We want a small programmable quadcopter kit for schools. Pupils build it themselves with one screwdriver, no soldering and no wet glue, then write the program that flies it. The schools already own BBC micro:bits, so one of those rides on board as the controller. It measures 51.6 x 42 x 1.6 mm, with parts hanging up to 5.4 mm below it. Its five big contact rings have 4 mm holes, in a row 14.4 mm behind the middle, at 0, 11.4 and 21.6 mm to each side. The buttons and display must stay within reach.

It flies indoors and has to fit our storage tray, so keep it within 190 x 190 mm over the turning blades and 50 mm high. Ready to fly it should weigh under 100 g, carry a 10 g camera or sensor on top of that, and stay up for six minutes. It charges from USB. It will crash a lot: reckon with a knock of 20 times its own weight on a motor's end or on the body, and the battery mustn't shift. A pupil should be able to swap a dead motor without tools. The motors must stop by themselves if the program hangs or a blade is blocked. Add two places to plug in extras, one for power and one for data, that can't be mixed up. We'd like to sell clip-on blade guards later, so leave somewhere for them to hold.

We expect to sell about 2,000 kits a year. School budgets are tight, so this is a cheap product and cost matters a lot. We have a small workshop with a laser cutter, 3D printers, a little mill and bench tools. Outside firms do our circuit boards, moulding, machining, sheet metal, rubber and packaging, and we buy standard hardware from catalogues.

The designer's answer:

## What the classroom asks for

I plan on 82 g ready to fly, so 92 g with the payload. The load cases follow:

- Knock on a motor's end or the deck: 20 x 0.082 x 9.81 = 16 N.
- Knock on battery and payload: 20 x 0.0285 x 9.81 = 5.6 N along the deck.

## Fitting four rotors round the controller

The controller sits in the middle, open above, and the rotors must clear its corners.

| Choice | Taken | Rival | Why the rival loses |
|---|---|---|---|
| Motor centres | 100 x 90 mm | 90 x 90 mm | The discs overlap the controller's corners by 0.5 mm in plan; now they clear by 2.8 mm |
| Propeller | 65 mm | 70 mm | Only 0.3 mm is left at the same corners |
| Frame | 3 mm plywood | 1.6 mm circuit board as frame | 1.85 x 1.6 / (0.68 x 3) = 1.45 times the mass, and a broken arm scraps the electronics |
| Motor mount | wooden wedge | plain tight hole | It grips 3 mm of a 20 mm can and depends on the accuracy of the cut |
| Cell | 800 mAh | 500 mAh | At about 5 A in hover, 0.5 / 5 h = 6 min with no reserve |

The blades sweep 165 x 155 mm. The motors and wedges hang below the deck anyway, the wedges by 10.8 mm. Battery and band need 9.9 mm, so they go underneath at no cost in height. Legs 20 mm long leave 9.2 mm under the wedges.

## Arms cut from one sheet

The arms run at 45° to the deck. With the face grain along or across the deck, all four meet it at the same angle and are equally strong. Each arm is 8.9 mm wide at its neck, to keep wood out of the downwash, and swells to 14.4 mm round the leg screw.

With 16 N on the pad, 7.3 mm beyond the motor's axis, the worst section is where the arm meets the deck's blend: 16 x 45.5 / (14.6 x 3² / 6) = 33 MPa. A 2 mm sheet would see 75 MPa. Three-ply birch bears some 66 MPa along its face grain but only about 10 across it, so at 45° the arms may well break. They need wider roots or a thicker sheet, sized on the strength measured at 45°, and then a drop test. For 16 N on the deck, the section across both windows sees 8 x 27 / (29.4 x 3² / 6) = 4.9 MPa.

Two slots and two notched lugs on each pad are there for the guards. They leave a 1.2 mm web beside the motor hole, which is a weak spot. It stays open: once the guard's load is known, the slots must move outward on a larger pad unless the web proves strong enough.

## Holding a motor without screws

The can slides through a 10.1 mm hole. A plywood wedge in a slot on the inboard side presses it against the far side. The wedge tapers 1 in 8, wide end down, so lift and ground strikes tighten it. A cutting error of 0.1 mm only moves wedge and motor 0.8 mm up or down. Lips over both ends of the can tie the two together. I estimate 20 N of thumb to seat it and 13 N to free it. In the knock, the 7.4 g motor pulls with only 1.5 N. A landing upside down, though, puts 16 N on a motor's upper end, and 13 N frees it. With guards on, the aircraft may weigh up to 100 g, so the wedge must hold more than 20 x 0.1 x 9.81 = 20 N from above. A wedge frees at less than the push that seats it, so a slimmer taper alone won't do: at 1 in 8 the thumb would have to give 20 x 20 / 13 = 31 N. Taper and push have to be worked out together and tested, and freeing it will take a harder push.

## Lift, torque and current

Brushed coreless motors drive the propellers directly. Gears would add parts to break, and brushless motors need three-phase drivers.

- Speed at full throttle: (3.7 - 1.9 x 0.76) x 9,500 = 21,400 rpm, rated as 21,500.
- Torque there: (1.9 - 0.1) A x 1 mN m/A = 1.8 mN m. The motor gives 1.9 at the board's 2 A limit.
- Lift: an estimated 33 g a rotor, 132 g in all. Less about 5 % for the arms below, that is 1.36 times the loaded weight.
- Bearings: the motor's own two bronze bushes guide the shaft, and the end of the lower one carries 0.32 N of lift.

## Two boards joined by their screws

A motor board of the controller's size carries the inertial sensor, motor switches, charger and sockets. The controller's own USB socket doesn't reach the charger, so the motor board has one too. It is micro USB, which takes the controller's cable, and sits at the rear, 0.45 mm clear of two spacers that a deeper USB-C socket would strike. The cable leaves between the rear rotors. Five metal spacers between it and the controller's rings carry power and data, so no connector is needed. They are 6 mm high, because the controller's parts hang 5.4 mm down.

The rings are all at the rear, so the controller's front edge is unsupported, 1.4 mm above the battery socket. A 20 N knock there gives 20 x 35.4 / (31.6 x 1.6² / 6) = 53 MPa, which FR4 bears easily at some 300. But it also strains the nylon nuts, which creep, and an open contact stops the motors. If they loosen in crash tests, they must be of a stiffer plastic, because metal ones could touch the neighbouring contacts. Its 4 mm holes also leave 0.5 mm of play round the M3 screws, so pupils must centre it before tightening.

The extras' sockets have three poles for power and four for data. The four-pole plug is too wide for the other socket. The three-pole plug, on its key, misses the four pins by half a pitch.

## A battery that slides to trim

An elastic band over two T hooks in the deck presses the battery onto a rubber pad. Going round the battery stretches it by 56 %. I estimate 13 N of pressure and 10 N of grip, against 5.6 N. With the band lifted, the battery slides until the aircraft balances. The camera or sensor goes under the same band, below the battery, where the legs leave 12 mm for it and the 2 mm band.

## Materials and processes at 2,000 a year

| Piece | Material | Process | What that asks of the shape |
|---|---|---|---|
| Frame, 4 wedges | plywood, 3 mm | laser | flat outlines; wedge slots 3.1 mm wide |
| Propellers, 2 of each hand | PA6 | injection moulding | trailing edge kept at 0.4 mm |
| 5 contact spacers | aluminium 6061-T6, nickel plated | turning | same at both ends |
| Battery pad | EPDM rubber | steel-rule die | plain rounded rectangle |
| Motor board | FR4, four layers | etched and assembled | a ledge under the battery socket |
| Motors, cell, legs, screws, sockets, band | various | bought | standard sizes |

A moulded frame would need a large tool for few parts, and a new one for each change of layout.

## Wiring, building and repair

Motor leads run under the arms, up through a window in the deck and out under the motor board. The board stands 3.5 mm up, because the plug is 3.2 mm high.

1. Screw on the legs.
2. Drop each wedge through its motor hole and back into its slot. Bring the motor in from below, then push both up.
3. Stick on the pad and stretch the band over its hooks.
4. Join the two boards, set them on the deck and tighten four screws from below.
5. Plug in the motors, slide in the battery and connect it.
6. Check the directions of rotation and unplug the battery. Then press on the propellers with a finger under each wedge, because a tight hub can take more than the 13 N that frees it.
7. Clip on the guards before plugging the battery in again.

To change a motor, unplug the battery, pull off the propeller, unplug the lead and push the wedge down.

## Check against the brief

| Target | Verdict |
|---|---|
| 190 x 190 x 50 mm | Met without guards: 165 x 155 x 41.6 mm; with them on it must still fit the tray |
| Under 100 g | To be tested: 82 g planned; parts and leads add up to a few grams more, and the guards come on top, so it must be weighed with them on |
| 10 g payload | To be tested: 1.36 times the loaded weight without guards, 132 x 0.95 / 110 = 1.14 if they bring the aircraft to 100 g, and less on a spent cell, so it needs light guards or stronger motors |
| Six minutes | To be tested: 0.8 / 5 h = 9.6 min of hover on nominal capacity, less with guards on |
| Knock of 20 times the weight | Not met: the wedges free at 13 N from above. Deck met: 6.1 MPa at 20 N, against about 10 across the grain. Arms (33 MPa, or 42 at 20 N) to be strengthened; wedges from below, battery grip and the controller's nuts to be tested |
| One screwdriver, no solder or wet glue | Met: 13 cross-head screws, nuts held by hand |
| Motor swap without tools | To be tested: over 20 N to free the wedge once it holds the knock |
| Motors stop by themselves | To be tested: set to 0.2 s for a hung program or a blocked blade |
| Buttons and display within reach | Met with the rotors still: nothing lies above them |
| Extras can't be mixed up | Met between the two; a motor's plug, though, also fits the middle pins of the data socket, which must therefore become another type |
| Place for guards | Drawn, but not shown to hold: the 1.2 mm web behind each slot is to be tested with guards on |
| USB charging | Met, by the micro USB socket at the rear of the motor board. It is slow, though: 0.8 / 0.25 = 3.2 h at least, so classes need spare cells |
| 2,000 a year, cheap | Not costed: parts and outside work must be priced before release; of the pieces drawn, only the propellers need a mould, and the guards will add to the cost |

Other trade-offs: the blades are bare until guards are fitted, and at 21,500 rpm they can cut a pupil. So guards must come in every kit, not later; their weight costs lift and flying time, to be tested. Their shape has still to be worked out: it must keep fingers out, stay clear of the blades in a knock and not break the 1.2 mm webs that hold it. Motors and propellers both come in two hands that pupils can confuse, which is why the propellers wait for the check in step 6. There is no switch; pulling the battery plug turns everything off, unless a USB cable is in. That plug is beside a turning blade, and any switch on board would lie among the blades too. So the kit's software lets a second micro:bit, held in the hand, stop the motors by radio, and passes on no throttle after that, whatever the pupil's program does.

The model below doesn't have the guards, the firmer wedge, the stronger arms or the new data socket yet. All four must be in it before kits are released. The radio stop must be tested by then too, with pupils' programs that hang, never pause or use the radio themselves.

design.py (build123d, millimetres) builds the pieces and their assembly, and ends with product, the parts list, where each made piece names the folder of its shop programs. Its other words: bodies: what moves as one, the first standing still; joins: how the copies of a body hold; joints: a tree, each at 0 in the pose drawn; cables: drawn only; order: each copy with the way it comes from, and how far; show: about six seconds of the product at work; in_place: wound, tied or threaded where it sits; yearly: how many are made in a year; spec: the ratings, loads, sizes and flows of such a product; aside: pushed off its place meanwhile; drives: what moves each axis; tools: tool points with their payload; balances: it walks, flies, swims or balances. Part 1 of 2:

FILE: design.py
"""A plywood quadcopter kit that a micro:bit flies. The front is +y."""
from math import radians, tan

from build123d import *


# Frame
PLY = 3  # the slots follow PLY, which is set to the sheet as measured
ROTOR_X, ROTOR_Y, ARM_ANGLE = 50, 45, 45
DECK_W, DECK_L, DECK_BLEND = 51.4, 41, 12
ARM_ROOT, ARM_ROOT_W = 46, 16.4  # stations along an arm count inward from its motor
ARM_NECK, ARM_NECK_W, NECK_BLEND = 8, 7.8, 6
LEG_AT = 25.4
SWELL_W, SWELL_FLAT, SWELL_RAMP, SWELL_BLEND = 14.4, 4.6, 35, 1.5
PAD_D = 20.4
LUG_TIP, LUG_W, LUG_FLARE = 11.6, 6.2, 35
NOTCH_AT, NOTCH_W = 10.1, 3.2
GUARD_SLOT_AT, GUARD_SLOT_L = 7.3, 4
GUARD_SLOT_W = 2.15
WEDGE_SLOT_END, WEDGE_SLOT_W = 9, PLY + 0.1
MOTOR_PLAY = 0.1  # the can slides in its hole until the wedge presses it against the far side
TAB_W, TAB_L, TAB_R = 19.2, 4.2, 1.2
M3, M3_PITCH, M3_CLEAR = 3, 0.5, 3.2
MOUNT_X, MOUNT_Y = 16.5, 10  # board screws
TONGUE_ROOT, TONGUE_L, TONGUE_W, TONGUE_HEAD, TONGUE_GAP = 12, 3, 4, (2.6, 7), 2.2  # T hooks for the elastic band
DECK_WINDOW_L = 11  # round each hook, and long enough to pass a motor plug beyond its head

# Wedge: widths count from the face that bears on the motor, heights from its middle
WEDGE_L, WEDGE_WAIST, WEDGE_END, WEDGE_BOW, WEDGE_BOW_L = 26, 3.2, 3, 0.6, 16
WEDGE_LIP, WEDGE_LIP_H, WEDGE_BARB, WEDGE_BARB_H, WEDGE_PLAY = 0.8, 1.3, 4.8, 0.7, 0.25
WEDGE_TAPER, WEDGE_BITE, WEDGE_BACK = 8, 0.08, 4.4  # 1 in 8, wide end down; it locks itself and takes up the laser's scatter
WEDGE_DROP = 7.5  # lowered so far, its waist lies in the slot and its lips clear the can

# Coreless motor 1020
MOTOR_D, MOTOR_L, MOTOR_PROUD = 10, 20, 9.2
SHAFT_D, SHAFT_OUT = 1, 6.5
VENT_D, VENT_AT, VENT_COUNT = 0.9, 2.45, 6
CRIMP_W, CRIMP_H, CRIMP_COUNT = 1.6, 0.7, 4
CAN_WALL, CAP_H, CAP_FLOOR, CAP_LEADS_AT = 0.5, 3.2, 0.8, 2.9
SLEEVE_D, SLEEVE_L, BUSH_D, BUSH_L, BUSH_PLAY = 3, 14.5, 2.2, 1.8, 0.04
MAGNET_D, MAGNET_L, WINDING_D, WINDING_BORE, WINDING_L = 7, 13, 8.6, 7.4, 14.7
FLANGE_AT, FLANGE_H, COMMUTATOR_D, COMMUTATOR_L, BRUSH_T, BRUSH_H = 15.2, 0.8, 2, 2.8, 0.15, 1.2
END_PLAY = 0.15  # the propeller lifts the rotor so far, and the brushes stay wholly on the commutator

# Propeller
PROP_D, PROP_GAP = 65, 1.6
PROP_PLAY, PROP_RIB_PRESS = 0.02, 0.03  # the bore is clear, and three flat ribs in it grip the shaft with 10 to 35 N
HUB_D, HUB_H, HUB_TOP_D, STEM_D, STEM_H, HUB_BAND = 4.8, 7.8, 1.6, 4, 3, (3.8, 6.5)
BLADE_Z, TIP_R = 5.1, 4
BLADE_CAMBER, BLADE_TAIL = 0.055, 0.4  # camber as a share of the width, and the trailing edge's thickness
BLADE_SECTION = [(0, 0), (0.03, 0.45), (0.12, 0.8), (0.3, 1), (0.65, 1)]  # a thin, round-nosed aerofoil: share of the width behind the nose, share of the thickness
BLADE = [  # radius, width in plan, pitch angle, thickness
    (1, 3.9, 23, 1.2), (6, 5.9, 22, 1.1), (11, 7, 20, 0.8), (16, 7.4, 17, 0.65),
    (22, 6.8, 14, 0.6), (28, 5.2, 11, 0.6), (33, 2.8, 9, 0.6)]

# Legs and fasteners
LEG_L, LEG_THREAD, HEX_AF, NUT_H = 20, 9, 5.5, 2.4
HEAD_D, HEAD_H = 5.6, 2.4
LEG_SCREW_L, STACK_SCREW_L = 10, 12
BOARD_SCREW_L, BOARD_NUT_D, PILOT_D, PILOT_HOLE = 8, 5.6, 4.1, 4.2
BOARD_NUT_H = 3.5  # sets the gap under the motor board, which a motor plug must pass
SPACER_D, SPACER_H, SPACER_CHAMFER = 5, 6, 0.2
LEAD_IN = 0.3

# Both boards have the micro:bit's size and ring pattern
BOARD_W, BOARD_L, BOARD_T, BOARD_R = 51.6, 42, 1.6, 3
FINGER_PITCH, FINGER_W, FINGER_L, COPPER = 1.27, 1.05, 5.2, 0.05
RING_XS, RING_Y = [k * FINGER_PITCH for k in (-17, -9, 0, 9, 17)], -14.4
RING_BORE, RING_D, RING_NOTCH_R, RING_NOTCH = 4, 5.6, 2.4, 0.8
LED_PITCH, LED_Y, LED_SIZE = 4, -1, (0.9, 1.7, 0.6)
LIT = {(0, 0), (0, 1), (0, 2), (2, 0), (2, 2), *((4, row) for row in range(5))}  # column and row of the flight display
BUTTON_X, BUTTON_W, BUTTON_H, BUTTON_COVER, PLUNGER_D, PLUNGER_H = 20, 6, 3.3, 0.25, 3.5, 4.4
TOUCH_Y, TOUCH_W, TOUCH_L, TOUCH_TRACK = 13.6, 8.8, 5.2, 0.9
MIC_AT, MIC_D = (7.9, 11.4), 0.8
USB_PINS, USB_PIN_D = [(-3.6, 20), (3.6, 20), (-2.4, 17.4), (2.4, 17.4)], 0.9
USB_SIZE, SPARE_SOCKET_X, SPARE_SOCKET_SIZE = (7.5, 5.4, 2.5), -19.5, (8, 6, 5.4)
CHARGE_X = 4.5 * FINGER_PITCH  # the motor board's charging socket, at the rear midway between two spacers
UNDERSIDE = [  # x, y, width, length and height of speaker, processor, interface chip, motion sensor and reset button
    (0, -2, 10, 10, 2.5), (12, 3, 7, 7, 0.9), (-13, 3, 5, 5, 0.9), (15, -4, 2, 2, 1), (-10, 17.5, 4, 4, 2)]

# Molex PicoBlade sockets, 1.25 mm pitch
PICO_PITCH, PICO_DEPTH, PICO_H, PICO_WALL, PICO_SIDE, PICO_WING = 1.25, 4.2, 3.4, 0.5, 1.5, 1.7
PICO_BACK, PICO_PIN, PICO_PLUG_OUT, PLUG_PRESS = 1, (0.3, 2.2, 0.7), 1.2, 0.02
MOTOR_SOCKET_Y, REAR_SOCKET_X = 7, 16.5
ACCESSORY_POLES, BUS_POLES = 3, 4  # rear left and rear right: neither takes the other's plug
LEAD_D, LEAD_PLAY, LEAD_DEPTH = 0.9, 0.04, 2.2  # AWG 26

# Battery and its plug
BATTERY_W, BATTERY_H, BATTERY_R, BATTERY_REAR, WRAP = 24, 7.5, 2, -27, 0.3
BATTERY_L, CELL_LEADS_X = 50, -8
BAND_BORE, BAND_D, GRIP_W, GRIP_L, GRIP_T, GRIP_R = 20, 2, 22, 38, 0.5, 2  # elastic band and battery pad
WINDOW_W, WINDOW_H = 17, 5.4
POWER_X, POWER_PITCH, POWER_LEAD_D = 16.8, 2.5, 1.4  # AWG 20
POWER_SOCKET, POWER_MOUTH_Y, POWER_WALL, POWER_BORE_L = (7.4, 11, 4.6), 27, 0.7, 6.5
POWER_PIN_D, POWER_TAIL_Y, POWER_PLUG_OUT = 1, 17.5, 4.8  # pins
POWER_LEG_Y, POWER_LEG_PITCH, LEDGE_W, LEDGE_R = 25, 5.4, 9, 1  # the socket's two anchor legs, and the board's ledge under it
TAG_SIZE, TAG_AT, TAG_TURN = (8, 5.2, 2.6), (6.3, 38.1, 25.2), (-16, 8)

# Heights above the floor
FRAME_Z = LEG_L
FRAME_TOP = FRAME_Z + PLY
BOARD_Z = FRAME_TOP + BOARD_NUT_H
BOARD_TOP = BOARD_Z + BOARD_T
MICROBIT_Z = BOARD_TOP + SPACER_H
MICROBIT_TOP = MICROBIT_Z + BOARD_T
MOTOR_TOP = FRAME_TOP + MOTOR_PROUD
PROP_Z = MOTOR_TOP + PROP_GAP
BATTERY_Z = FRAME_Z - GRIP_T - BATTERY_H / 2
BRUSH_DEPTH = FLANGE_AT + FLANGE_H + COMMUTATOR_L - END_PLAY - BRUSH_H / 2

# Name, side in x, side in y, hand (1 anticlockwise), blade angle, side of the wedge that the leads pass
ROTORS = [("front left", -1, 1, -1, 48, 1), ("front right", 1, 1, 1, -43, 1),
          ("rear right", 1, -1, -1, 44, -1), ("rear left", -1, -1, 1, -35, -1)]
LEAD_TURN, LEAD_LANE, LEAD_BEND, LEAD_RETURN_Y, LEAD_LOOP = 70, 4.4, 3.2, 10.3, (21.3, 5.2)  # way of the motor leads

ON_FLOOR = (Align.CENTER, Align.CENTER, Align.MIN)
HANGING = (Align.CENTER, Align.CENTER, Align.MAX)
FROM_MOUTH = (Align.CENTER, Align.MIN, Align.CENTER)
FROM_EDGE = (Align.CENTER, Align.MIN)


def arm_place(sx, sy, z=0):
    """The motor's axis, with x pointing outward along its arm."""
    return Pos(sx * ROTOR_X, sy * ROTOR_Y, z) * Rot(0, 0, sy * (90 - sx * (90 - ARM_ANGLE)))


def corners_near(sketch, places, reach):
    return [v for v in sketch.vertices() if any((Vector(v) - Vector(p)).length < reach for p in places)]


def make_frame():
    """The X frame; its deck, with the tab at the rear, is also the battery plate."""
    with BuildSketch() as arm:
        Circle(PAD_D / 2)
        Polygon((-ARM_ROOT, -ARM_ROOT_W / 2), (-ARM_NECK, -ARM_NECK_W / 2), (-ARM_NECK, ARM_NECK_W / 2), (-ARM_ROOT, ARM_ROOT_W / 2), align=None)
        fillet(corners_near(arm, [(-ARM_NECK, 0)], ARM_NECK_W), NECK_BLEND)
        ramp = SWELL_W / 2 / tan(radians(SWELL_RAMP))
        with Locations((-LEG_AT, 0)):
            Polygon((-SWELL_FLAT / 2 - ramp, 0), (-SWELL_FLAT / 2, -SWELL_W / 2), (SWELL_FLAT / 2, -SWELL_W / 2),
                    (SWELL_FLAT / 2 + ramp, 0), (SWELL_FLAT / 2, SWELL_W / 2), (-SWELL_FLAT / 2, SWELL_W / 2), align=None)
        fillet(corners_near(arm, [(-LEG_AT, 0)], SWELL_W * 0.6), SWELL_BLEND)
        # Two lugs and two slots take an optional propeller guard
        flare = (LUG_TIP - GUARD_SLOT_AT) * tan(radians(LUG_FLARE))
        with Locations(Rot(0, 0, ARM_ANGLE), Rot(0, 0, -ARM_ANGLE)):
            Polygon((GUARD_SLOT_AT, -LUG_W / 2 - flare), (LUG_TIP, -LUG_W / 2), (LUG_TIP, LUG_W / 2), (GUARD_SLOT_AT, LUG_W / 2 + flare), align=None)
            with Locations((NOTCH_AT, 0)):
                Rectangle(PLY, NOTCH_W, align=(Align.MIN, Align.CENTER), mode=Mode.SUBTRACT)
            with Locations((GUARD_SLOT_AT, 0)):
                RectangleRounded(GUARD_SLOT_W, GUARD_SLOT_L, 0.3, mode=Mode.SUBTRACT)
        with Locations((-MOTOR_PLAY / 2, 0)):
            Circle((MOTOR_D + MOTOR_PLAY) / 2, mode=Mode.SUBTRACT)
        Rectangle(WEDGE_SLOT_END, WEDGE_SLOT_W, align=(Align.MAX, Align.CENTER), mode=Mode.SUBTRACT)
        with Locations((-LEG_AT, 0)):
            Circle(M3_CLEAR / 2, mode=Mode.SUBTRACT)
    with BuildPart() as frame:
        with BuildSketch() as plan:
            Rectangle(DECK_W, DECK_L)
            with Locations(*[arm_place(sx, sy) for _, sx, sy, *_ in ROTORS]):
                add(arm.sketch)
            fillet([v for v in plan.vertices() if abs(v.X) < DECK_W / 2 + 0.01 and abs(v.Y) < DECK_L / 2 + 0.01], DECK_BLEND)
            with Locations((0, -DECK_L / 2)):
                RectangleRounded(TAB_W, 2 * TAB_L, TAB_R)
            with GridLocations(2 * MOUNT_X, 2 * MOUNT_Y, 2, 2):
                Circle(M3_CLEAR / 2, mode=Mode.SUBTRACT)
            with PolarLocations(TONGUE_ROOT + DECK_WINDOW_L / 2, 2):
                RectangleRounded(DECK_WINDOW_L, TONGUE_HEAD[1] + 2 * TONGUE_GAP, 1, mode=Mode.SUBTRACT)
            with PolarLocations(TONGUE_ROOT, 2):
                Rectangle(2 * TONGUE_L, TONGUE_W)
            with PolarLocations(TONGUE_ROOT + TONGUE_L + TONGUE_HEAD[0] / 2, 2):
                RectangleRounded(*TONGUE_HEAD, 0.8)
        extrude(amount=PLY)
    return frame.part


def make_wedge():
    """Lies flat, with the motor on its +x side and y up. The lips take the motor's ends, and the barbs keep the wedge in the arm.
    The taper jams at the bottom of the slot, so that lift and ground strikes drive it tighter; the bowed face keeps it sprung."""
    end, lip = WEDGE_L / 2, MOTOR_L / 2 + WEDGE_PLAY
    jam_w, jam_y = WEDGE_SLOT_END - MOTOR_D / 2 + WEDGE_BITE, MOTOR_L / 2 - MOTOR_PROUD - PLY
    head = [(0, lip), (WEDGE_LIP, lip), (WEDGE_LIP, lip + WEDGE_LIP_H), (0, end), (-WEDGE_END, end), (-WEDGE_WAIST, lip + WEDGE_LIP_H),
            (-WEDGE_BARB, lip), (-WEDGE_BARB, lip - WEDGE_BARB_H), (-WEDGE_WAIST, lip - 2 * WEDGE_BARB_H)]
    taper = [(-width, jam_y - (width - jam_w) * WEDGE_TAPER) for width in (WEDGE_WAIST, WEDGE_BACK)]
    with BuildPart() as wedge:
        with BuildSketch():
            with BuildLine():
                Polyline((0, WEDGE_BOW_L / 2), *head, *taper, *[(x, -y) for x, y in reversed(head)], (0, -WEDGE_BOW_L / 2))
                ThreePointArc((0, -WEDGE_BOW_L / 2), (-WEDGE_BOW, 0), (0, WEDGE_BOW_L / 2))
            make_face()
        extrude(amount=PLY)
    return wedge.part


def blade_point(width, angle, back, above=0):
    """A point of a blade's section: a share of the width behind its nose, and so far above its cambered middle line."""
    ahead = (0.5 - back) * width
    return ahead, BLADE_Z + ahead * tan(radians(angle)) + 4 * BLADE_CAMBER * width * back * (1 - back) + above


def make_propeller(hand):
    """Two twisted blades on a domed hub. hand: 1 turns anticlockwise seen from above, -1 clockwise."""
    bore, ribs = SHAFT_D + PROP_PLAY, SHAFT_D - PROP_RIB_PRESS
    with BuildPart() as blade:
        for radius, width, angle, thick in BLADE:
            stations = [*[(back, share * thick) for back, share in BLADE_SECTION], (1, BLADE_TAIL)]
            top, under = ([blade_point(width, angle, back, side * depth / 2) for back, depth in stations] for side in (1, -1))
            with BuildSketch(Plane.YZ.offset(radius)):
                with BuildLine():
                    Spline(*reversed(top), *under[1:])
                    Line(under[-1], top[-1])
                make_face()
        loft()
        with BuildSketch():
            SlotOverall(PROP_D, 2 * TIP_R)
        extrude(amount=HUB_H, mode=Mode.INTERSECT)
    with BuildPart() as propeller:
        with BuildSketch(Plane.XZ):
            with BuildLine():
                Polyline((HUB_TOP_D / 2, HUB_H), (0, HUB_H), (0, bore / 2 + LEAD_IN), (bore / 2 + LEAD_IN, 0), (STEM_D / 2, 0),
                         (STEM_D / 2 + 0.1, STEM_H), (HUB_D / 2, HUB_BAND[0]), (HUB_D / 2, HUB_BAND[1]))
                RadiusArc((HUB_D / 2, HUB_BAND[1]), (HUB_TOP_D / 2, HUB_H), -HUB_D * 0.4)
            make_face()
        revolve(axis=Axis.Z)
        with BuildSketch():
            Circle(bore / 2)
            RegularPolygon(ribs / 2, 3, major_radius=False, mode=Mode.INTERSECT)
        extrude(amount=SHAFT_OUT - PROP_GAP, mode=Mode.SUBTRACT)
        with PolarLocations(0, 2):
            add(blade.part)
        if hand < 0:
            mirror(about=Plane.XZ, mode=Mode.REPLACE)
    return propeller.part


def make_propeller_cw():
    return make_propeller(-1)


def make_propeller_ccw():
    return make_propeller(1)


def make_spacer():
    """Carries current from a pad of the motor board to a ring of the micro:bit."""
    with BuildPart() as spacer:
        Cylinder(SPACER_D / 2, SPACER_H, align=ON_FLOOR)
        chamfer(spacer.edges().filter_by(GeomType.CIRCLE), SPACER_CHAMFER)
        Hole(M3_CLEAR / 2)
        chamfer(spacer.edges().filter_by(GeomType.CIRCLE).group_by(SortBy.RADIUS)[0], LEAD_IN)
    return spacer.part


def make_battery_pad():
    """Self-adhesive rubber under the deck: the band presses the battery onto it, so that it stays where it was trimmed."""
    with BuildPart() as pad:
        with BuildSketch():
            RectangleRounded(GRIP_W, GRIP_L, GRIP_R)
        extrude(amount=GRIP_T)
    return pad.part


def make_motor_board():
    with BuildPart() as board:
        with BuildSketch() as plan:
            Rectangle(BOARD_W, BOARD_L)
            fillet(plan.vertices(), BOARD_R)
            with Locations((POWER_X, 0)):
                Rectangle(LEDGE_W, POWER_MOUTH_Y, align=FROM_EDGE)
            fillet([v for v in plan.vertices() if v.Y > 0 and abs(v.X - POWER_X) < LEDGE_W / 2 + 0.01], LEDGE_R)
            with Locations(*[(x, RING_Y) for x in RING_XS]):
                Circle(M3_CLEAR / 2, mode=Mode.SUBTRACT)
            with GridLocations(2 * MOUNT_X, 2 * MOUNT_Y, 2, 2):
                Circle(PILOT_HOLE / 2, mode=Mode.SUBTRACT)
            for y, pitch in ((POWER_TAIL_Y, POWER_PITCH), (POWER_LEG_Y, POWER_LEG_PITCH)):
                with Locations((POWER_X, y)), GridLocations(pitch, 0, 2, 1):
                    Circle(POWER_PIN_D / 2 + 0.1, mode=Mode.SUBTRACT)
            with Locations(*[(CHARGE_X + x, -y) for x, y in USB_PINS]):
                Circle(USB_PIN_D / 2 + 0.1, mode=Mode.SUBTRACT)
        extrude(amount=BOARD_T)
    return board.part


# The motor's parts hang from its top face at z = 0
def ring(outer, bore, top, length):
    with BuildPart() as part:
        with BuildSketch(Plane.XY.offset(top)):
            Circle(outer / 2)
            Circle(bore / 2, mode=Mode.SUBTRACT)
        extrude(amount=-length)
    return part.part


def make_motor_can():
    with BuildPart() as can:
        Cylinder(MOTOR_D / 2, MOTOR_L, align=HANGING)
        fillet(can.edges().sort_by(Axis.Z)[-1], CAN_WALL)
        add(ring(MOTOR_D - 2 * CAN_WALL, SLEEVE_D, -CAN_WALL, MOTOR_L), mode=Mode.SUBTRACT)
        with Locations((0, 0, -SLEEVE_L)):
            Cylinder(SLEEVE_D, MOTOR_L, align=HANGING, mode=Mode.SUBTRACT)
        Hole(BUSH_D / 2)
        with PolarLocations(VENT_AT, VENT_COUNT, start_angle=-20):
            Hole(VENT_D / 2, 2 * CAN_WALL)
        with Locations((0, 0, -MOTOR_L)), PolarLocations(MOTOR_D / 2, CRIMP_COUNT, start_angle=20):  # notches where the rim is crimped on the cap
            Box(4 * CAN_WALL, CRIMP_W, CRIMP_H, align=ON_FLOOR, mode=Mode.SUBTRACT)
    return can.part


def make_motor_magnet():
    return ring(MAGNET_D, SLEEVE_D, MAGNET_L - SLEEVE_L, MAGNET_L)


def make_motor_bush():
    return ring(BUSH_D, SHAFT_D + BUSH_PLAY, 0, BUSH_L)


def make_motor_cap():
    """Sits flush in the can; each lead goes up through its floor to a brush."""
    with BuildPart() as cap:
        with Locations((0, 0, -MOTOR_L)):
            Cylinder(MOTOR_D / 2 - CAN_WALL, CAP_H, align=ON_FLOOR)
        with Locations((0, 0, CAP_FLOOR - MOTOR_L)):
            Cylinder(WINDING_BORE / 2, CAP_H, align=ON_FLOOR, mode=Mode.SUBTRACT)
        with Locations((-CAP_LEADS_AT, 0, -MOTOR_L)), GridLocations(0, COMMUTATOR_D + BRUSH_T, 1, 2):  # lead holes
            Cylinder(LEAD_D / 2 + LEAD_PLAY, CAP_FLOOR, align=ON_FLOOR, mode=Mode.SUBTRACT)
    return cap.part


def make_motor_brush():
    """A spring strip that runs from the cap's wall to the commutator."""
    with BuildPart() as brush:
        with BuildSketch():
            with Locations((COMMUTATOR_D / 2, COMMUTATOR_D / 2)):
                Rectangle(WINDING_BORE, BRUSH_T, align=(Align.MAX, Align.MIN))
            Circle(WINDING_BORE / 2, mode=Mode.INTERSECT)
        extrude(amount=BRUSH_H / 2, both=True)
    return brush.part


def make_motor_shaft():
    with BuildPart() as shaft:
        with Locations((0, 0, SHAFT_OUT)):
            Cylinder(SHAFT_D / 2, SHAFT_OUT + MOTOR_L - CAP_FLOOR, align=HANGING)
        chamfer(shaft.edges().filter_by(GeomType.CIRCLE), 0.15)
    return shaft.part


def make_motor_winding():
    return ring(WINDING_D, WINDING_BORE, WINDING_L - FLANGE_AT - FLANGE_H, WINDING_L)


def make_motor_commutator():
    """Its collar carries the propeller's lift on the end of the oiled lower bush, and keeps the flange off the magnet."""
    with BuildPart() as commutator:
        add(ring(COMMUTATOR_D, SHAFT_D, -SLEEVE_L - END_PLAY, FLANGE_AT - SLEEVE_L - END_PLAY))
        add(ring(WINDING_BORE, SHAFT_D, -FLANGE_AT, FLANGE_H))
        add(ring(COMMUTATOR_D, SHAFT_D, -FLANGE_AT - FLANGE_H, COMMUTATOR_L))
    return commutator.part


def microbit_outline():
    with BuildSketch() as outline:
        RectangleRounded(BOARD_W, BOARD_L, BOARD_R)
        with Locations(*[(x, RING_NOTCH - RING_NOTCH_R - BOARD_L / 2) for x in RING_XS]):
            Circle(RING_NOTCH_R, mode=Mode.SUBTRACT)
    return outline.sketch


def make_microbit():
    with BuildPart() as board:
        with BuildSketch(Plane.XY.offset(COPPER)):
            add(microbit_outline())
            with Locations(*[(x, RING_Y) for x in RING_XS]):
                Circle(RING_BORE / 2 + COPPER, mode=Mode.SUBTRACT)
            with Locations(MIC_AT):
                Circle(MIC_D / 2, mode=Mode.SUBTRACT)
            with Locations(*USB_PINS):
                Circle(USB_PIN_D / 2, mode=Mode.SUBTRACT)
        extrude(amount=BOARD_T - 2 * COPPER)
        for x, y, *size in UNDERSIDE:
            with Locations((x, y, COPPER)):
                Box(*size, align=HANGING)
    return board.part


def plating(pattern):
    """Gold contacts on both faces, joined round the edge and through the holes."""
    with BuildPart() as contacts:
        with BuildSketch():
            add(pattern)
            with Locations((0, -COPPER)):
                add(microbit_outline(), mode=Mode.INTERSECT)
        extrude(amount=BOARD_T)
        add(make_microbit(), mode=Mode.SUBTRACT)
    return contacts.part


def make_edge_fingers():
    """Twenty fingers to the micro:bit edge connector's standard; each ring takes the place of four more."""
    places = [(k - 19.5) * FINGER_PITCH for k in range(40)]
    with BuildSketch() as fingers:
        with Locations(*[(x, -BOARD_L / 2 - COPPER) for x in places if min(abs(x - r) for r in RING_XS) > 2 * FINGER_PITCH]):
            Rectangle(FINGER_W, FINGER_L, align=FROM_EDGE)
    return plating(fingers.sketch)


def make_ring_terminal(x):
    with BuildSketch() as terminal:
        with Locations((x, -BOARD_L / 2 - COPPER)):
            Rectangle(3 * FINGER_PITCH + FINGER_W, BOARD_L / 2 + RING_Y, align=FROM_EDGE)
        with Locations((x, RING_Y)):
            Circle(RING_D / 2)
            Circle(RING_BORE / 2, mode=Mode.SUBTRACT)
    return plating(terminal.sketch)


def make_touch_pad():
    with BuildPart() as pad:
        with BuildSketch():
            SlotOverall(TOUCH_W, TOUCH_L)
            SlotOverall(TOUCH_W - 2 * TOUCH_TRACK, TOUCH_L - 2 * TOUCH_TRACK, mode=Mode.SUBTRACT)
        extrude(amount=COPPER)
    return pad.part


def make_led():
    with BuildPart() as led:
        Box(*LED_SIZE, align=ON_FLOOR)
        chamfer(led.edges().filter_by(Axis.X).group_by(Axis.Z)[-1], 0.25)
    return led.part


def make_button():
    with BuildPart() as button:
        Box(BUTTON_W, BUTTON_W, BUTTON_H, align=ON_FLOOR)
        Cylinder(PLUNGER_D / 2, PLUNGER_H, align=ON_FLOOR)
        fillet(button.edges().sort_by(Axis.Z)[-1], 0.3)
        with GridLocations(BUTTON_W - 1.7, BUTTON_W - 1.7, 2, 2):
            Cylinder(0.55, BUTTON_H + 2 * BUTTON_COVER, align=ON_FLOOR)
    return button.part


def make_button_metal():
    """The cover plate and four solder legs."""
    with BuildPart() as metal:
        with Locations((0, 0, BUTTON_H)):
            Box(BUTTON_W, BUTTON_W, BUTTON_COVER, align=ON_FLOOR)
        with GridLocations(BUTTON_W - 1.5, 0, 2, 1):
            Box(0.7, BUTTON_W + 2.6, 0.3, align=ON_FLOOR)
            Box(0.7, BUTTON_W + 0.6, 1.3, align=ON_FLOOR)
        add(make_button(), mode=Mode.SUBTRACT)
    return metal.part


def make_usb_socket():
    """Micro USB B; its four shell pins show on the display side. Turned over, it is also the motor board's charging socket."""
    width, depth, height = USB_SIZE
    with BuildPart() as usb:
        with BuildSketch(Plane.XZ.offset(-BOARD_L / 2 - 1)) as mouth:
            with Locations((0, COPPER - height / 2)):
                Rectangle(width, height)
            chamfer(mouth.vertices().group_by(Axis.Y)[-1], 0.6)
        extrude(amount=depth)
        with Locations((0, BOARD_L / 2 + 1, COPPER - height / 2 - 0.1)):
            Box(width - 1, 2 * depth - 2, height - 0.8, mode=Mode.SUBTRACT)
        with Locations(*[(x, y, -0.5) for x, y in USB_PINS]):
            Cylinder(USB_PIN_D / 2, BOARD_T + 0.6, align=ON_FLOOR)
    return usb.part


def make_spare_socket():
    """The micro:bit's own JST PH battery socket, which stays empty."""
    width, depth, height = SPARE_SOCKET_SIZE
    with BuildPart() as socket:
        with Locations((SPARE_SOCKET_X, BOARD_L / 2 - depth, COPPER - height / 2)):
            Box(width, depth, height, align=FROM_MOUTH)
            with Locations((0, 1, 0)):
                Box(width - 3, depth, height - 1.6, align=FROM_MOUTH, mode=Mode.SUBTRACT)
    return socket.part


# Sockets stand on z = 0 with their mouth at y = 0, facing -y; each plug shares its socket's origin.
def pico_width(poles):
    return (poles - 1) * PICO_PITCH + 2 * PICO_SIDE


def make_socket(poles):
    width, room = pico_width(poles), PICO_DEPTH - PICO_BACK
    with BuildPart() as socket:
        with Locations((0, 0, PICO_H / 2)):
            Box(width, PICO_DEPTH, PICO_H, align=FROM_MOUTH)
        with Locations((0, PICO_DEPTH / 2, 0)):
            Box(width + 2 * PICO_WING, PICO_DEPTH - 1.6, 0.3, align=ON_FLOOR)
            Box(width + PICO_WING, PICO_DEPTH - 1.6, PICO_H - 0.6, align=ON_FLOOR)
        with Locations((0, 0, PICO_H / 2)):
            Box(width - 2 * PICO_WALL, room, PICO_H - 2 * PICO_WALL, align=FROM_MOUTH, mode=Mode.SUBTRACT)
            with Locations((0, room - PICO_PIN[1], 0)), GridLocations(PICO_PITCH, 0, poles, 1):
                Box(*PICO_PIN, align=FROM_MOUTH)
        with Locations((0, PICO_DEPTH + 0.5, 0)), GridLocations(PICO_PITCH, 0, poles, 1):
            Box(PICO_PIN[0], 1, 0.3, align=ON_FLOOR)
        with Locations((0, 0, PICO_WALL)):  # keyway
            Box(0.8, 2 * room, 0.5, mode=Mode.SUBTRACT)
    return socket.part


def make_motor_plug():
    width, room = pico_width(2), PICO_DEPTH - PICO_BACK
    with BuildPart() as plug:
        with Locations((0, 0, PICO_H / 2)):
            Box(width - 2 * PICO_WALL + PLUG_PRESS, room, PICO_H - 2 * PICO_WALL + PLUG_PRESS, align=FROM_MOUTH)
        chamfer(plug.edges().group_by(Axis.Y)[-1], LEAD_IN)
        with Locations((0, -PICO_PLUG_OUT, PICO_H / 2)):
            Box(width, PICO_PLUG_OUT, PICO_H - 0.2, align=FROM_MOUTH)
        with Locations((0, room / 2 - 0.2, PICO_WALL)):  # key
            Box(0.7, room - 0.4, 0.4)
        with Locations((0, room - PICO_PIN[1], PICO_H / 2)), GridLocations(PICO_PITCH, 0, 2, 1):
            Box(*PICO_PIN, align=FROM_MOUTH, mode=Mode.SUBTRACT)
        with Locations((0, -PICO_PLUG_OUT, PICO_H / 2)), GridLocations(PICO_PITCH, 0, 2, 1):  # lead holes
            Cylinder(LEAD_D / 2 + LEAD_PLAY, 2 * LEAD_DEPTH + 0.4, rotation=(90, 0, 0), mode=Mode.SUBTRACT)
    return plug.part


def power_key(grow):
    """The section of the battery plug: two cut corners let it in one way only."""
    width, _, height = POWER_SOCKET
    with BuildSketch(Plane.XZ) as key:
        with Locations((0, height / 2)):
            Rectangle(width - 2 * POWER_WALL + grow, height - 2 * POWER_WALL + grow)
        chamfer(key.vertices().group_by(Axis.Y)[-1], 0.7)
    return key.sketch


def make_battery_socket():
    """Two soldered anchor legs near the mouth take the pull of the plug off the two current pins."""
    _, _, height = POWER_SOCKET
    with BuildPart() as socket:
        with Locations((0, 0, height / 2)):
            Box(*POWER_SOCKET, align=FROM_MOUTH)
        extrude(power_key(0), amount=-POWER_BORE_L, mode=Mode.SUBTRACT)
        with Locations((0, POWER_BORE_L, height / 2)), GridLocations(POWER_PITCH, 0, 2, 1):
            Cylinder(POWER_PIN_D / 2, POWER_BORE_L, rotation=(90, 0, 0))
        for y, pitch in ((POWER_TAIL_Y, POWER_PITCH), (POWER_LEG_Y, POWER_LEG_PITCH)):
            with Locations((0, POWER_MOUTH_Y - y, 0)), GridLocations(pitch, 0, 2, 1):
                Cylinder(POWER_PIN_D / 2, BOARD_T + 0.8, align=HANGING)
    return socket.part


def make_battery_plug():
    width, _, height = POWER_SOCKET
    with BuildPart() as plug:
        extrude(power_key(PLUG_PRESS), amount=-POWER_BORE_L)
        chamfer(plug.edges().group_by(Axis.Y)[-1], LEAD_IN)
        with Locations((0, -POWER_PLUG_OUT, height / 2)):
            Box(width - 0.8, POWER_PLUG_OUT, height - 0.6, align=FROM_MOUTH)
        with Locations((0, -POWER_PLUG_OUT, height - 0.3)), GridLocations(width - 1.6, 0, 2, 1):  # grip ribs
            Box(0.8, POWER_PLUG_OUT, 0.6, align=FROM_MOUTH)
        with Locations((0, POWER_BORE_L, height / 2)), GridLocations(POWER_PITCH, 0, 2, 1):
            Cylinder(POWER_PIN_D / 2, POWER_BORE_L, rotation=(90, 0, 0), mode=Mode.SUBTRACT)
        with Locations((0, -POWER_PLUG_OUT, height / 2)), GridLocations(POWER_PITCH, 0, 2, 1):  # lead holes
            Cylinder(POWER_LEAD_D / 2 + LEAD_PLAY, 2 * POWER_PLUG_OUT + POWER_BORE_L, rotation=(90, 0, 0), mode=Mode.SUBTRACT)
    return plug.part


def make_lead_sleeve():
    """Holds the two battery leads side by side."""
    length, width, height = TAG_SIZE
    with BuildPart() as sleeve:
        with BuildSketch(Plane.YZ):
            RectangleRounded(width, height, 1)
            with GridLocations(POWER_PITCH, 0, 2, 1):
                Circle(POWER_LEAD_D / 2 + LEAD_PLAY, mode=Mode.SUBTRACT)
        extrude(amount=length / 2, both=True)
    return sleeve.part


# The battery lies along +y from its rear end.
def battery_body(inset):
    with BuildPart() as body:
        with BuildSketch(Plane.XZ.offset(-inset)):
            RectangleRounded(BATTERY_W - 2 * inset, BATTERY_H - 2 * inset, BATTERY_R - inset)
        extrude(amount=2 * inset - BATTERY_L)
        ends = body.faces().filter_by(Axis.Y)
        fillet(ends.edges(), 1 - inset)
    return body.part


def make_battery_cell():
    return battery_body(WRAP)


def make_battery_wrap():
    with BuildPart() as wrap:
        add(battery_body(0))
        add(battery_body(WRAP), mode=Mode.SUBTRACT)
        with BuildSketch(Plane.XZ):
            Ellipse(WINDOW_W / 2, WINDOW_H / 2)
        extrude(amount=-2 * WRAP, mode=Mode.SUBTRACT)
        with Locations((CELL_LEADS_X, BATTERY_L, 0)), GridLocations(POWER_PITCH, 0, 2, 1):  # lead holes
            Cylinder(POWER_LEAD_D / 2 + LEAD_PLAY, 4 * WRAP, rotation=(90, 0, 0), mode=Mode.SUBTRACT)
    return wrap.part


def make_band():
    """As stretched: behind the head of each hook, and in two strands under the battery."""
    cord = BAND_D / 2 - 0.1
    x, y = BATTERY_W / 2 + cord, TONGUE_W / 2 + BAND_D / 2
    top, low = PLY + cord, -GRIP_T - BATTERY_H - cord
    with BuildPart() as band:
        with BuildLine() as path:
            FilletPolyline((0, y, low), (x, y, low), (x, y, top), (x, -y, top), (x, -y, low), (0, -y, low),
                           radius=[BATTERY_R + cord, cord + 0.3, cord + 0.3, BATTERY_R + cord])
        with BuildSketch(Plane(origin=(0, y, low), z_dir=(1, 0, 0))):
            Circle(BAND_D / 2)
        sweep(path=path.wire())
        mirror(about=Plane.YZ)
    return band.part


def make_screw(length):
    """ISO 7045 pan head with a cross recess."""
    with BuildPart() as screw:
        Cylinder(HEAD_D / 2, HEAD_H, align=ON_FLOOR)
        fillet(screw.edges().sort_by(Axis.Z)[-1], 1.1)
        Cylinder(M3 / 2, length, align=HANGING)
        chamfer(screw.edges().sort_by(Axis.Z)[0], 0.35)
        for plane in (Plane.XZ, Plane.YZ):
            with BuildSketch(plane):
                Polygon((-1.6, HEAD_H), (-0.5, 0.7), (0.5, 0.7), (1.6, HEAD_H), align=None)
            extrude(amount=0.35, both=True, mode=Mode.SUBTRACT)
    return screw.part


def make_board_nut():
    """A standoff that is soldered under the motor board, with its pilot through it."""
    with BuildPart() as nut:
        Cylinder(BOARD_NUT_D / 2, BOARD_NUT_H, align=ON_FLOOR)
        chamfer(nut.edges().sort_by(Axis.Z)[-1], LEAD_IN)
        Cylinder(PILOT_D / 2, BOARD_T, align=HANGING)
        Hole(M3 / 2)
    return nut.part


def make_nut():
    with BuildPart() as nut:
        with BuildSketch():
            RegularPolygon(HEX_AF / 2, 6, major_radius=False)
        extrude(amount=NUT_H)
        with BuildSketch(Plane.XZ):
            Polygon((M3 / 2, 0), (HEX_AF / 2, 0), (HEX_AF / 2 + 1, 0.6), (HEX_AF / 2 + 1, NUT_H - 0.6), (HEX_AF / 2, NUT_H), (M3 / 2, NUT_H), align=None)
        revolve(axis=Axis.Z, mode=Mode.INTERSECT)
    return nut.part


def make_leg():
    with BuildPart() as leg:
        with BuildSketch():
            RegularPolygon(HEX_AF / 2, 6, major_radius=False)
        extrude(amount=LEG_L)
        with Locations((0, 0, 0), (0, 0, LEG_L)):
            Cylinder(M3 / 2, 2 * LEG_THREAD, mode=Mode.SUBTRACT)
    return leg.part

# Places
ARMS = [arm_place(sx, sy) for _, sx, sy, *_ in ROTORS]
MOTORS = [arm_place(sx, sy, MOTOR_TOP) * Rot(0, 0, -side * LEAD_TURN) for _, sx, sy, _, _, side in ROTORS]
WEDGES = [arm * Pos(-MOTOR_D / 2, PLY / 2, MOTOR_TOP - MOTOR_L / 2) * Rot(90, 0, 0) for arm in ARMS]
PROPS = {way: [Pos(sx * ROTOR_X, sy * ROTOR_Y, PROP_Z) * Rot(0, 0, angle) for _, sx, sy, hand, angle, _ in ROTORS if hand == way] for way in (-1, 1)}
LEGS = [arm * Pos(-LEG_AT, 0, 0) for arm in ARMS]
MOUNTS = [Pos(sx * MOUNT_X, sy * MOUNT_Y) for _, sx, sy, *_ in ROTORS]
RINGS = [Pos(x, RING_Y) for x in RING_XS]
MOTOR_SOCKETS = [Pos(sx * BOARD_W / 2, sy * MOTOR_SOCKET_Y, BOARD_TOP) * Rot(0, 0, 90 * sx) for _, sx, sy, *_ in ROTORS]
ACCESSORY_SOCKET, BUS_SOCKET = [Pos(sx * REAR_SOCKET_X, -BOARD_L / 2, BOARD_TOP) for sx in (-1, 1)]
POWER = Pos(POWER_X, POWER_MOUTH_Y, BOARD_TOP) * Rot(0, 0, 180)
TAG = Pos(*TAG_AT) * Rot(0, 0, TAG_TURN[1]) * Rot(0, TAG_TURN[0], 0)
BATTERY = Pos(0, BATTERY_REAR, BATTERY_Z)
MICROBIT = Pos(0, 0, MICROBIT_Z)
FACE = Pos(0, 0, MICROBIT_TOP - COPPER)
PIXELS = {(c, r): FACE * Pos((c - 2) * LED_PITCH, LED_Y + (r - 2) * LED_PITCH) for c in range(5) for r in range(5)}
BUTTONS = [FACE * Pos(sx * BUTTON_X, 0) for sx in (-1, 1)]
UPSIDE_DOWN = Rot(180, 0, 0)

if __name__ == "__main__":
    wedge, spacer, leg, nut = make_wedge(), make_spacer(), make_leg(), make_nut()
    propeller_cw, propeller_ccw = make_propeller_cw(), make_propeller_ccw()
    leg_screw, stack_screw, board_screw, board_nut = make_screw(LEG_SCREW_L), make_screw(STACK_SCREW_L), make_screw(BOARD_SCREW_L), make_board_nut()
    can, magnet, bush, cap, brush = make_motor_can(), make_motor_magnet(), make_motor_bush(), make_motor_cap(), make_motor_brush()
    shaft, winding, commutator = make_motor_shaft(), make_motor_winding(), make_motor_commutator()
    motor_socket, motor_plug = make_socket(2), make_motor_plug()
    led, button, button_metal = make_led(), make_button(), make_button_metal()
    terminal, end_terminal = make_ring_terminal(0), make_ring_terminal(RING_XS[-1])
    assembly = Compound(children=[
        Pos(0, 0, FRAME_Z) * make_frame(),  # Frame-1
        *[place * wedge for place in WEDGES],  # Wedge
        *[place * leg for place in LEGS],  # Leg
        *[place * Pos(0, 0, FRAME_TOP) * leg_screw for place in LEGS],  # Leg screw
        *[place * can for place in MOTORS],  # Motor can
        *[place * magnet for place in MOTORS],  # Motor magnet
        *[place * Pos(0, 0, z) * bush for place in MOTORS for z in (0.3, BUSH_L - SLEEVE_L)],  # Motor bush
        *[place * cap for place in MOTORS],  # Motor end cap
        *[place * Pos(0, 0, -BRUSH_DEPTH) * Rot(turn, 0, 0) * brush for place in MOTORS for turn in (0, 180)],  # Motor brush
        *[place * shaft for place in MOTORS],  # Motor shaft
        *[place * winding for place in MOTORS],  # Motor winding
        *[place * commutator for place in MOTORS],  # Motor commutator
        *[place * propeller_cw for place in PROPS[-1]],  # Propeller CW
        *[place * propeller_ccw for place in PROPS[1]],  # Propeller CCW
        *[place * Pos(0, 0, FRAME_Z) * UPSIDE_DOWN * board_screw for place in MOUNTS],  # Board screw
        *[place * Pos(0, 0, BOARD_Z) * UPSIDE_DOWN * board_nut for place in MOUNTS],  # Board nut
        Pos(0, 0, BOARD_Z) * make_motor_board(),  # Motor board-1
        *[place * motor_socket for place in MOTOR_SOCKETS],  # Motor socket
        *[place * motor_plug for place in MOTOR_SOCKETS],  # Motor plug
        ACCESSORY_SOCKET * make_socket(ACCESSORY_POLES),  # Accessory socket-1
        BUS_SOCKET * make_socket(BUS_POLES),  # Bus socket-1
        POWER * make_battery_socket(),  # Battery socket-1
        Pos(CHARGE_X, 0, BOARD_TOP + COPPER) * UPSIDE_DOWN * make_usb_socket(),  # Charging socket-1
        *[place * Pos(0, 0, BOARD_Z) * UPSIDE_DOWN * stack_screw for place in RINGS],  # Stack screw
        *[place * Pos(0, 0, BOARD_TOP) * spacer for place in RINGS],  # Contact spacer
        *[place * Pos(0, 0, MICROBIT_TOP) * Rot(0, 0, 30) * nut for place in RINGS],  # Stack nut
        MICROBIT * make_microbit(),  # Processor board-1
        MICROBIT * make_edge_fingers(),  # Edge fingers-1
        *[MICROBIT * Pos(x, 0) * terminal for x in RING_XS[1:-1]],  # Ring terminal
        *[MICROBIT * side * end_terminal for side in (Pos(0, 0, BOARD_T) * Rot(0, 180, 0), Pos())],  # End ring terminal
        MICROBIT * make_usb_socket(),  # USB socket-1
        MICROBIT * make_spare_socket(),  # Spare socket-1
        FACE * Pos(0, TOUCH_Y) * make_touch_pad(),  # Touch pad-1
        *[place * led for pixel, place in PIXELS.items() if pixel not in LIT],  # Display LED
        *[place * led for pixel, place in PIXELS.items() if pixel in LIT],  # Lit LED
        *[place * button for place in BUTTONS],  # Button
        *[place * button_metal for place in BUTTONS],  # Button cover
        Pos(0, 0, FRAME_Z - GRIP_T) * make_battery_pad(),  # Battery pad-1
        BATTERY * make_battery_cell(),  # Battery cell-1
        BATTERY * make_battery_wrap(),  # Battery wrap-1
        POWER * make_battery_plug(),  # Battery plug-1
        TAG * make_lead_sleeve(),  # Lead sleeve-1
        Pos(0, 0, FRAME_Z) * make_band(),  # Elastic band-1
    ])


def copies(name, count):
    return [f"{name}-{k + 1}" for k in range(count)]


def waypoint(place, at, way):
    return ["frame", list((place * Pos(*at)).position), list(((place * Pos(*way)).position - place.position).normalized())]


def motor_lead(k, pole):
    """From the plug round the board's edge, down through the deck's window, under the arm and up into the motor's end cap. pole: -1 inner, 1 outer."""
    _, sx, sy, _, _, side = ROTORS[k]
    off = pole * PICO_PITCH / 2
    quarter = lambda at, way: waypoint(Pos(), (sx * at[0], sy * at[1], at[2]), (sx * way[0], sy * way[1], way[2]))
    mouth, out, back = BOARD_W / 2 + PICO_PLUG_OUT, MOTOR_SOCKET_Y + off, LEAD_RETURN_Y + off
    high, mid, bend = BOARD_TOP + PICO_H / 2, FRAME_Z + PLY / 2, LEAD_BEND
    loop_x, loop_y = LEAD_LOOP[0] - off, LEAD_LOOP[1]
    inward = sx * sy  # the side of the arm that faces the aircraft's middle line
    lane = -inward * (LEAD_LANE - off)
    brush_y = inward * pole * (COMMUTATOR_D + BRUSH_T) / 2
    hole = (ARMS[k].inverse() * MOTORS[k] * Pos(-CAP_LEADS_AT, brush_y, -MOTOR_L)).position
    beside = side * (PLY / 2 + PICO_PITCH) + inward * off  # past the wedge
    return [quarter((mouth - LEAD_DEPTH, out, high), (1, 0, 0)),
            quarter((mouth, out, high), (1, 0, 0)),
            quarter((mouth + bend - 0.2, (out + back) / 2, (high + mid + bend) / 2), (0, back - out, mid + bend - high)),
            quarter((mouth, back, mid + bend), (-1, 0, 0)),
            quarter((loop_x, loop_y, mid + bend), (0, -1, 0)),
            quarter((loop_x, loop_y - bend, mid), (0, 0, -1)),
            quarter((loop_x, loop_y, mid - bend), (0, 1, 0)),
            waypoint(ARMS[k], (-LEG_AT, lane, FRAME_Z - 0.8), (1, 0, 0)),
            waypoint(ARMS[k], (-13, beside, FRAME_Z - 4), (1, 0.15 * (side + inward), -0.8)),
            waypoint(ARMS[k], (hole.X - bend, beside, hole.Z - bend), (1, 0, 0)),
            waypoint(ARMS[k], hole, (0, 0, 1)),
            waypoint(MOTORS[k], (-CAP_LEADS_AT, brush_y, -BRUSH_DEPTH - BRUSH_H / 2), (0, 0, 1))]


def battery_lead(pole):
    """From the plug round through the sleeve and down to the cell's front end. pole: -1 plus, 1 minus."""
    off = pole * POWER_PITCH / 2
    return [waypoint(POWER, (-off, POWER_BORE_L / 2, POWER_SOCKET[2] / 2), (0, -1, 0)),
            waypoint(POWER, (-off, -POWER_PLUG_OUT, POWER_SOCKET[2] / 2), (0, -1, 0)),
            waypoint(TAG, (TAG_SIZE[0] / 2, off, 0), (-1, 0, 0)),
            waypoint(TAG, (-TAG_SIZE[0] / 2, off, 0), (-1, 0, 0)),
            waypoint(TAG, (-10.5, off - 0.4, 0.6), (-1, -0.25, 0)),
            waypoint(BATTERY, (CELL_LEADS_X - off, BATTERY_L - WRAP, 0), (0, -1, 0))]


MOTOR = "coreless DC motor 1020, 3.7 V 2 A, 9500 rpm/V, 0.5 ohm, 1 mm shaft"
PROCESSOR = "BBC micro:bit V2"
PACK = "LiPo battery 1S 3.7 V 800 mAh 25C with protection circuit and thermistor"  # the protection circuit reads the thermistor, so two leads do
PROPELLER_OF = ["Propeller CW-1", "Propeller CCW-1", "Propeller CW-2", "Propeller CCW-2"]
SOCKETS = [*copies("Motor socket", 4), "Accessory socket-1", "Bus socket-1", "Battery socket-1", "Charging socket-1"]
MICROBIT_PARTS = ["Processor board-1", "Edge fingers-1", *copies("Ring terminal", 3), *copies("End ring terminal", 2), "USB socket-1", "Spare socket-1",
                  "Touch pad-1", *copies("Display LED", 25 - len(LIT)), *copies("Lit LED", len(LIT)), *copies("Button", 2), *copies("Button cover", 2)]
UP, DOWN = [0, 0, 1], [0, 0, -1]


def rotor_parts(n):
    return [f"Motor {part}-{n}" for part in ("shaft", "winding", "commutator")]


def stator_parts(n):
    return [f"Motor {part}-{n}" for part in ("can", "magnet", "end cap")] + [f"Motor {part}-{2 * n - k}" for part in ("bush", "brush") for k in (1, 0)]


def along_arm(arm, x, z=0):
    return list((arm * Pos(x, 0, z)).position - arm.position)


def plug_way(sx, sy):
    """Out of its socket, down, under the motor board, and down through the deck's window."""
    clear, window = PICO_DEPTH, TONGUE_ROOT + DECK_WINDOW_L - PICO_PLUG_OUT - 0.5
    return [[sx * clear, 0, 0], [0, -sy * MOTOR_SOCKET_Y, (FRAME_TOP + BOARD_Z - PICO_H) / 2 - BOARD_TOP],
            [sx * (window - BOARD_W / 2 - clear), 0, 0], [0, 0, -FRAME_Z]]


def bought(name, finish, material, grams):
    return {"bought": name, "finish": finish, "material": material, "grams": grams}


def thread(male, top, bottom):
    return {"threads": [{"male": male, "d": M3, "pitch": M3_PITCH, "from": [0, 0, top], "to": [0, 0, bottom]}]}


def spin(turns):
    return {name: hand * 360 * n for (name, _, _, hand, *_), n in zip(ROTORS, turns)}


product = {
    "name": "Programmable quadcopter",
    "yearly": 2000,
    "pieces": {
        "Frame": {"folder": "frame", "material": "plywood", "finish": "plywood"},
        "Wedge": {"folder": "wedge", "material": "plywood", "finish": "plywood"},
        "Propeller CW": {"folder": "propeller_cw", "material": "PA6", "finish": "#00d2fa plastic"},
        "Propeller CCW": {"folder": "propeller_ccw", "material": "PA6", "finish": "#00d2fa plastic"},
        "Contact spacer": {"folder": "contact_spacer", "material": "aluminium 6061-T6", "finish": "nickel"},
        "Battery pad": {"folder": "battery_pad", "material": "rubber EPDM", "finish": "black rubber"},
        "Motor board": {"folder": "motor_board", "material": "FR4", "finish": "black plastic"},
        "Leg": bought("nylon hexagon standoff M3x20, tapped at both ends", "black plastic", "PA6", 0.45) | thread(False, LEG_L, LEG_L - LEG_THREAD),
        "Leg screw": bought(f"ISO7045 M3x{LEG_SCREW_L}", "black plastic", "PA6", 0.14),
        "Board screw": bought(f"ISO7045 M3x{BOARD_SCREW_L}", "black plastic", "PA6", 0.12),
        "Board nut": bought(f"tinned steel solder standoff M3 x {BOARD_NUT_H}, for a 1.6 mm board", "tin", "mild steel S235", 0.55) | thread(False, BOARD_NUT_H, -BOARD_T),
        "Stack screw": bought(f"ISO7045 M3x{STACK_SCREW_L}", "#2a8fd8 paint", "aluminium 7075-T6", 0.37),
        "Stack nut": bought("ISO4032 M3", "black plastic", "PA6", 0.05),
        "Motor can": bought(MOTOR, "chrome", "steel DC01", 2.8),
        "Motor magnet": bought(MOTOR, "nickel", "neodymium", 3),
        "Motor bush": bought(MOTOR, "bronze", "sintered bronze", 0.04),
        "Motor end cap": bought(MOTOR, "white plastic", "PA6", 0.11),
        "Motor brush": bought(MOTOR, "bronze", "phosphor bronze", 0.007),
        "Motor shaft": bought(MOTOR, "steel", "stainless steel 420", 0.16),
        "Motor winding": bought(MOTOR, "copper", "copper", 1.1),
        "Motor commutator": bought(MOTOR, "copper", "copper", 0.1),
        "Motor socket": bought("Molex PicoBlade socket 53261-0271, 2 poles, 2.5 A", "#f1ece2 plastic", "PA6", 0.08),
        "Motor plug": bought("Molex PicoBlade plug 51021-0200, 2 poles, 2.5 A", "white plastic", "PA6", 0.05),
        "Accessory socket": bought("Molex PicoBlade socket 53261-0371, 3 poles", "#f1ece2 plastic", "PA6", 0.1),
        "Bus socket": bought("Molex PicoBlade socket 53261-0471, 4 poles", "#f1ece2 plastic", "PA6", 0.12),
        "Battery socket": bought("keyed power socket with two anchor legs, 2 poles, 2.5 mm pitch, 10 A", "#f1ece2 plastic", "PA6", 0.4),
        "Charging socket": bought("micro USB B socket with four shell pins", "steel", "stainless steel 304", 0.3),
        "Battery plug": bought("keyed power plug, 2 poles, 2.5 mm pitch, 10 A", "white plastic", "PA6", 0.4),
        "Lead sleeve": bought("twin lead sleeve for AWG 20", "white plastic", "PVC", 0.15),
        "Processor board": bought(PROCESSOR, "#34353d plastic", "FR4", 7.3),
        "Edge fingers": bought(PROCESSOR, "gold", "copper", 0.1),
        "Ring terminal": bought(PROCESSOR, "gold", "copper", 0.035),
        "End ring terminal": bought(PROCESSOR, "gold", "copper", 0.035),
        "USB socket": bought(PROCESSOR, "steel", "stainless steel 304", 0.3),
        "Spare socket": bought(PROCESSOR, "#f1ece2 plastic", "PA6", 0.3),
        "Touch pad": bought(PROCESSOR, "gold", "copper", 0.01),
        "Display LED": bought(PROCESSOR, "#efe8d6 plastic", "acrylic", 0.002),
        "Lit LED": bought(PROCESSOR, "#ff3d68 plastic", "acrylic", 0.002),
        "Button": bought(PROCESSOR, "black plastic", "PA6", 0.2),
        "Button cover": bought(PROCESSOR, "steel", "stainless steel 304", 0.07),
        "Battery cell": bought(PACK, "#d9d9dc paint", "aluminium 1050-H14", 17.5),
        "Battery wrap": bought(PACK, "black plastic", "PVC", 1),
        "Elastic band": bought(f"silicone elastic band {BAND_BORE} x {BAND_D}, 60 Shore A", "black rubber", "silicone", 0.25),
    },
    "bodies": {"frame": ["Frame-1"], **{f"{name} rotor": [*rotor_parts(k + 1), PROPELLER_OF[k]] for k, (name, *_) in enumerate(ROTORS)}},
    "joins": [
        # 20 N of thumb from below jam the wedge in its slot and the can against the far side of its hole. Upward it can only tighten;
        # 13 N or more downward free it, against the 1.5 N that the motor weighs in the rated knock
        *[[f"Wedge-{n}", "Frame-1", "press"] for n in range(1, 5)],
        *[[f"Motor can-{n}", "Frame-1", "press"] for n in range(1, 5)],
        *[[PROPELLER_OF[n - 1], f"Motor shaft-{n}", "press"] for n in range(1, 5)],
        *[[part, "Motor board-1", "solder"] for part in SOCKETS + copies("Board nut", 4)],
        # The plugs hold by their friction ramps and sprung contacts, and pull out by hand
        *[[f"Motor plug-{n}", f"Motor socket-{n}", "press"] for n in range(1, 5)],
        ["Battery plug-1", "Battery socket-1", "press"],
        ["Battery pad-1", "Frame-1", "glue"],
        # The band has no knot: it is stretched over the two hooks, by 17 % when empty and by 56 % round the battery. Its four legs then press
        # with 13 N, and the pad holds 10 N fore and aft, against 5.6 N from battery and payload in the rated knock
        ["Elastic band-1", "Frame-1", "tie"],
        ["Elastic band-1", "Battery wrap-1", "tie"],
    ],
    "joints": [{"name": name, "type": "hinge", "on": "frame", "moves": f"{name} rotor", "at": [sx * ROTOR_X, sy * ROTOR_Y, MOTOR_TOP], "axis": UP}
               for name, sx, sy, *_ in ROTORS],
    # 1 mN m an ampere, less 0.1 A of friction. Each motor sees 0.76 ohm: 0.5 of its own, 0.06 of leads, plug, MOSFET and shunt, and 4 x 0.05 of pack and fuse.
    # Full throttle on a cell of 3.7 V is thus 1.9 A, 21,500 rpm and 33 g of lift a rotor. On a fuller cell the board limits it to 2 A (22,000 rpm, 35 g),
    # and to 2.2 A while it speeds up. Hovering with the payload takes 1.4 mN m at 19,000 rpm.
    "drives": [{"joint": name, "by": [f"Motor can-{k + 1}", f"Motor shaft-{k + 1}"], "rated": 0.0019, "peak": 0.0021, "speed": 21500 * 6, "brake": False}
               for k, (name, *_) in enumerate(ROTORS)],
    "tools": [{"on": "Battery wrap-1", "at": [0, 0, BATTERY_Z - BATTERY_H / 2], "payload_kg": 0.01}],  # a small camera under the band
    "balances": True,
    # CELL: 3.7 V, 8 A at full throttle and 8.8 A at most, by two AWG 20 leads to J1. Pulling that plug takes the cell off everything.
    # VBAT: the cell behind the 12 A fuse F1; it feeds the motors.
    # VBUS: charging socket J8, 5 V. Charger U4 gives the cell 250 mA and ends at 19 mA; until then U2 keeps the orange lamp D6 lit.
    # SYS: CELL through the resettable 1 A fuse F2 and Q5, or VBUS through D7, which shuts Q5 and so takes all load off the charging cell.
    #   It feeds U3 and, by the resettable 0.5 A fuse F3, the accessory socket J6.
    # +3V0: regulator U3, 40 mA with 0.03 V of dropout; it feeds the inertial sensor U1, the motor controller U2 and, through spacers 4 and 5, the micro:bit.
    #   The worst dip, a spent cell of 3.5 V less 8.8 A x 0.05 ohm, leaves it 3.06 V.
    # Motors: each lies between VBAT and a logic-level MOSFET (Q1 to Q4) with a flywheel diode and a shunt, by two AWG 26 leads from J2 to J5.
    #   U2 switches them at 39 kHz, holds each to 2.2 A at most, at the start too, and cuts one that is blocked for 0.2 s.
    # Plus, the red lead, is pin 1 of all four motor sockets. The motors come in two hands, told by a blue or a dark second lead, and are drawn as one
    # Signals: spacer 1 carries the cell's voltage, spacers 2 and 3 the clock and data of U1 and U2. The low-pass filter in U1 keeps out the rotors' vibration.
    # Rear sockets, from pin 1: J6 has the fused SYS, ground and +3V0; J7 has +3V0, clock, data and ground
    # There are no brakes, encoders or stop button. U2 stops all motors on a stop command, after 0.2 s without a new throttle value (a hung program,
    # an open spacer), and while VBUS is present. If U2 itself hangs, its watchdog resets it and the pull-downs shut the MOSFETs
    # The kit's software sends the stop command when a second micro:bit calls for it by radio, and no throttle value after that
    "cables": [
        *[{"d": LEAD_D, "finish": "#d8204a rubber" if pole == -sx * sy else "#1f5fb0 rubber" if hand < 0 else "#16223a rubber", "through": motor_lead(k, pole)}
          for k, (_, sx, sy, hand, *_) in enumerate(ROTORS) for pole in (-1, 1)],
        {"d": POWER_LEAD_D, "finish": "#f0382b rubber", "through": battery_lead(-1)},
        {"d": POWER_LEAD_D, "finish": "black rubber", "through": battery_lead(1)},
    ],
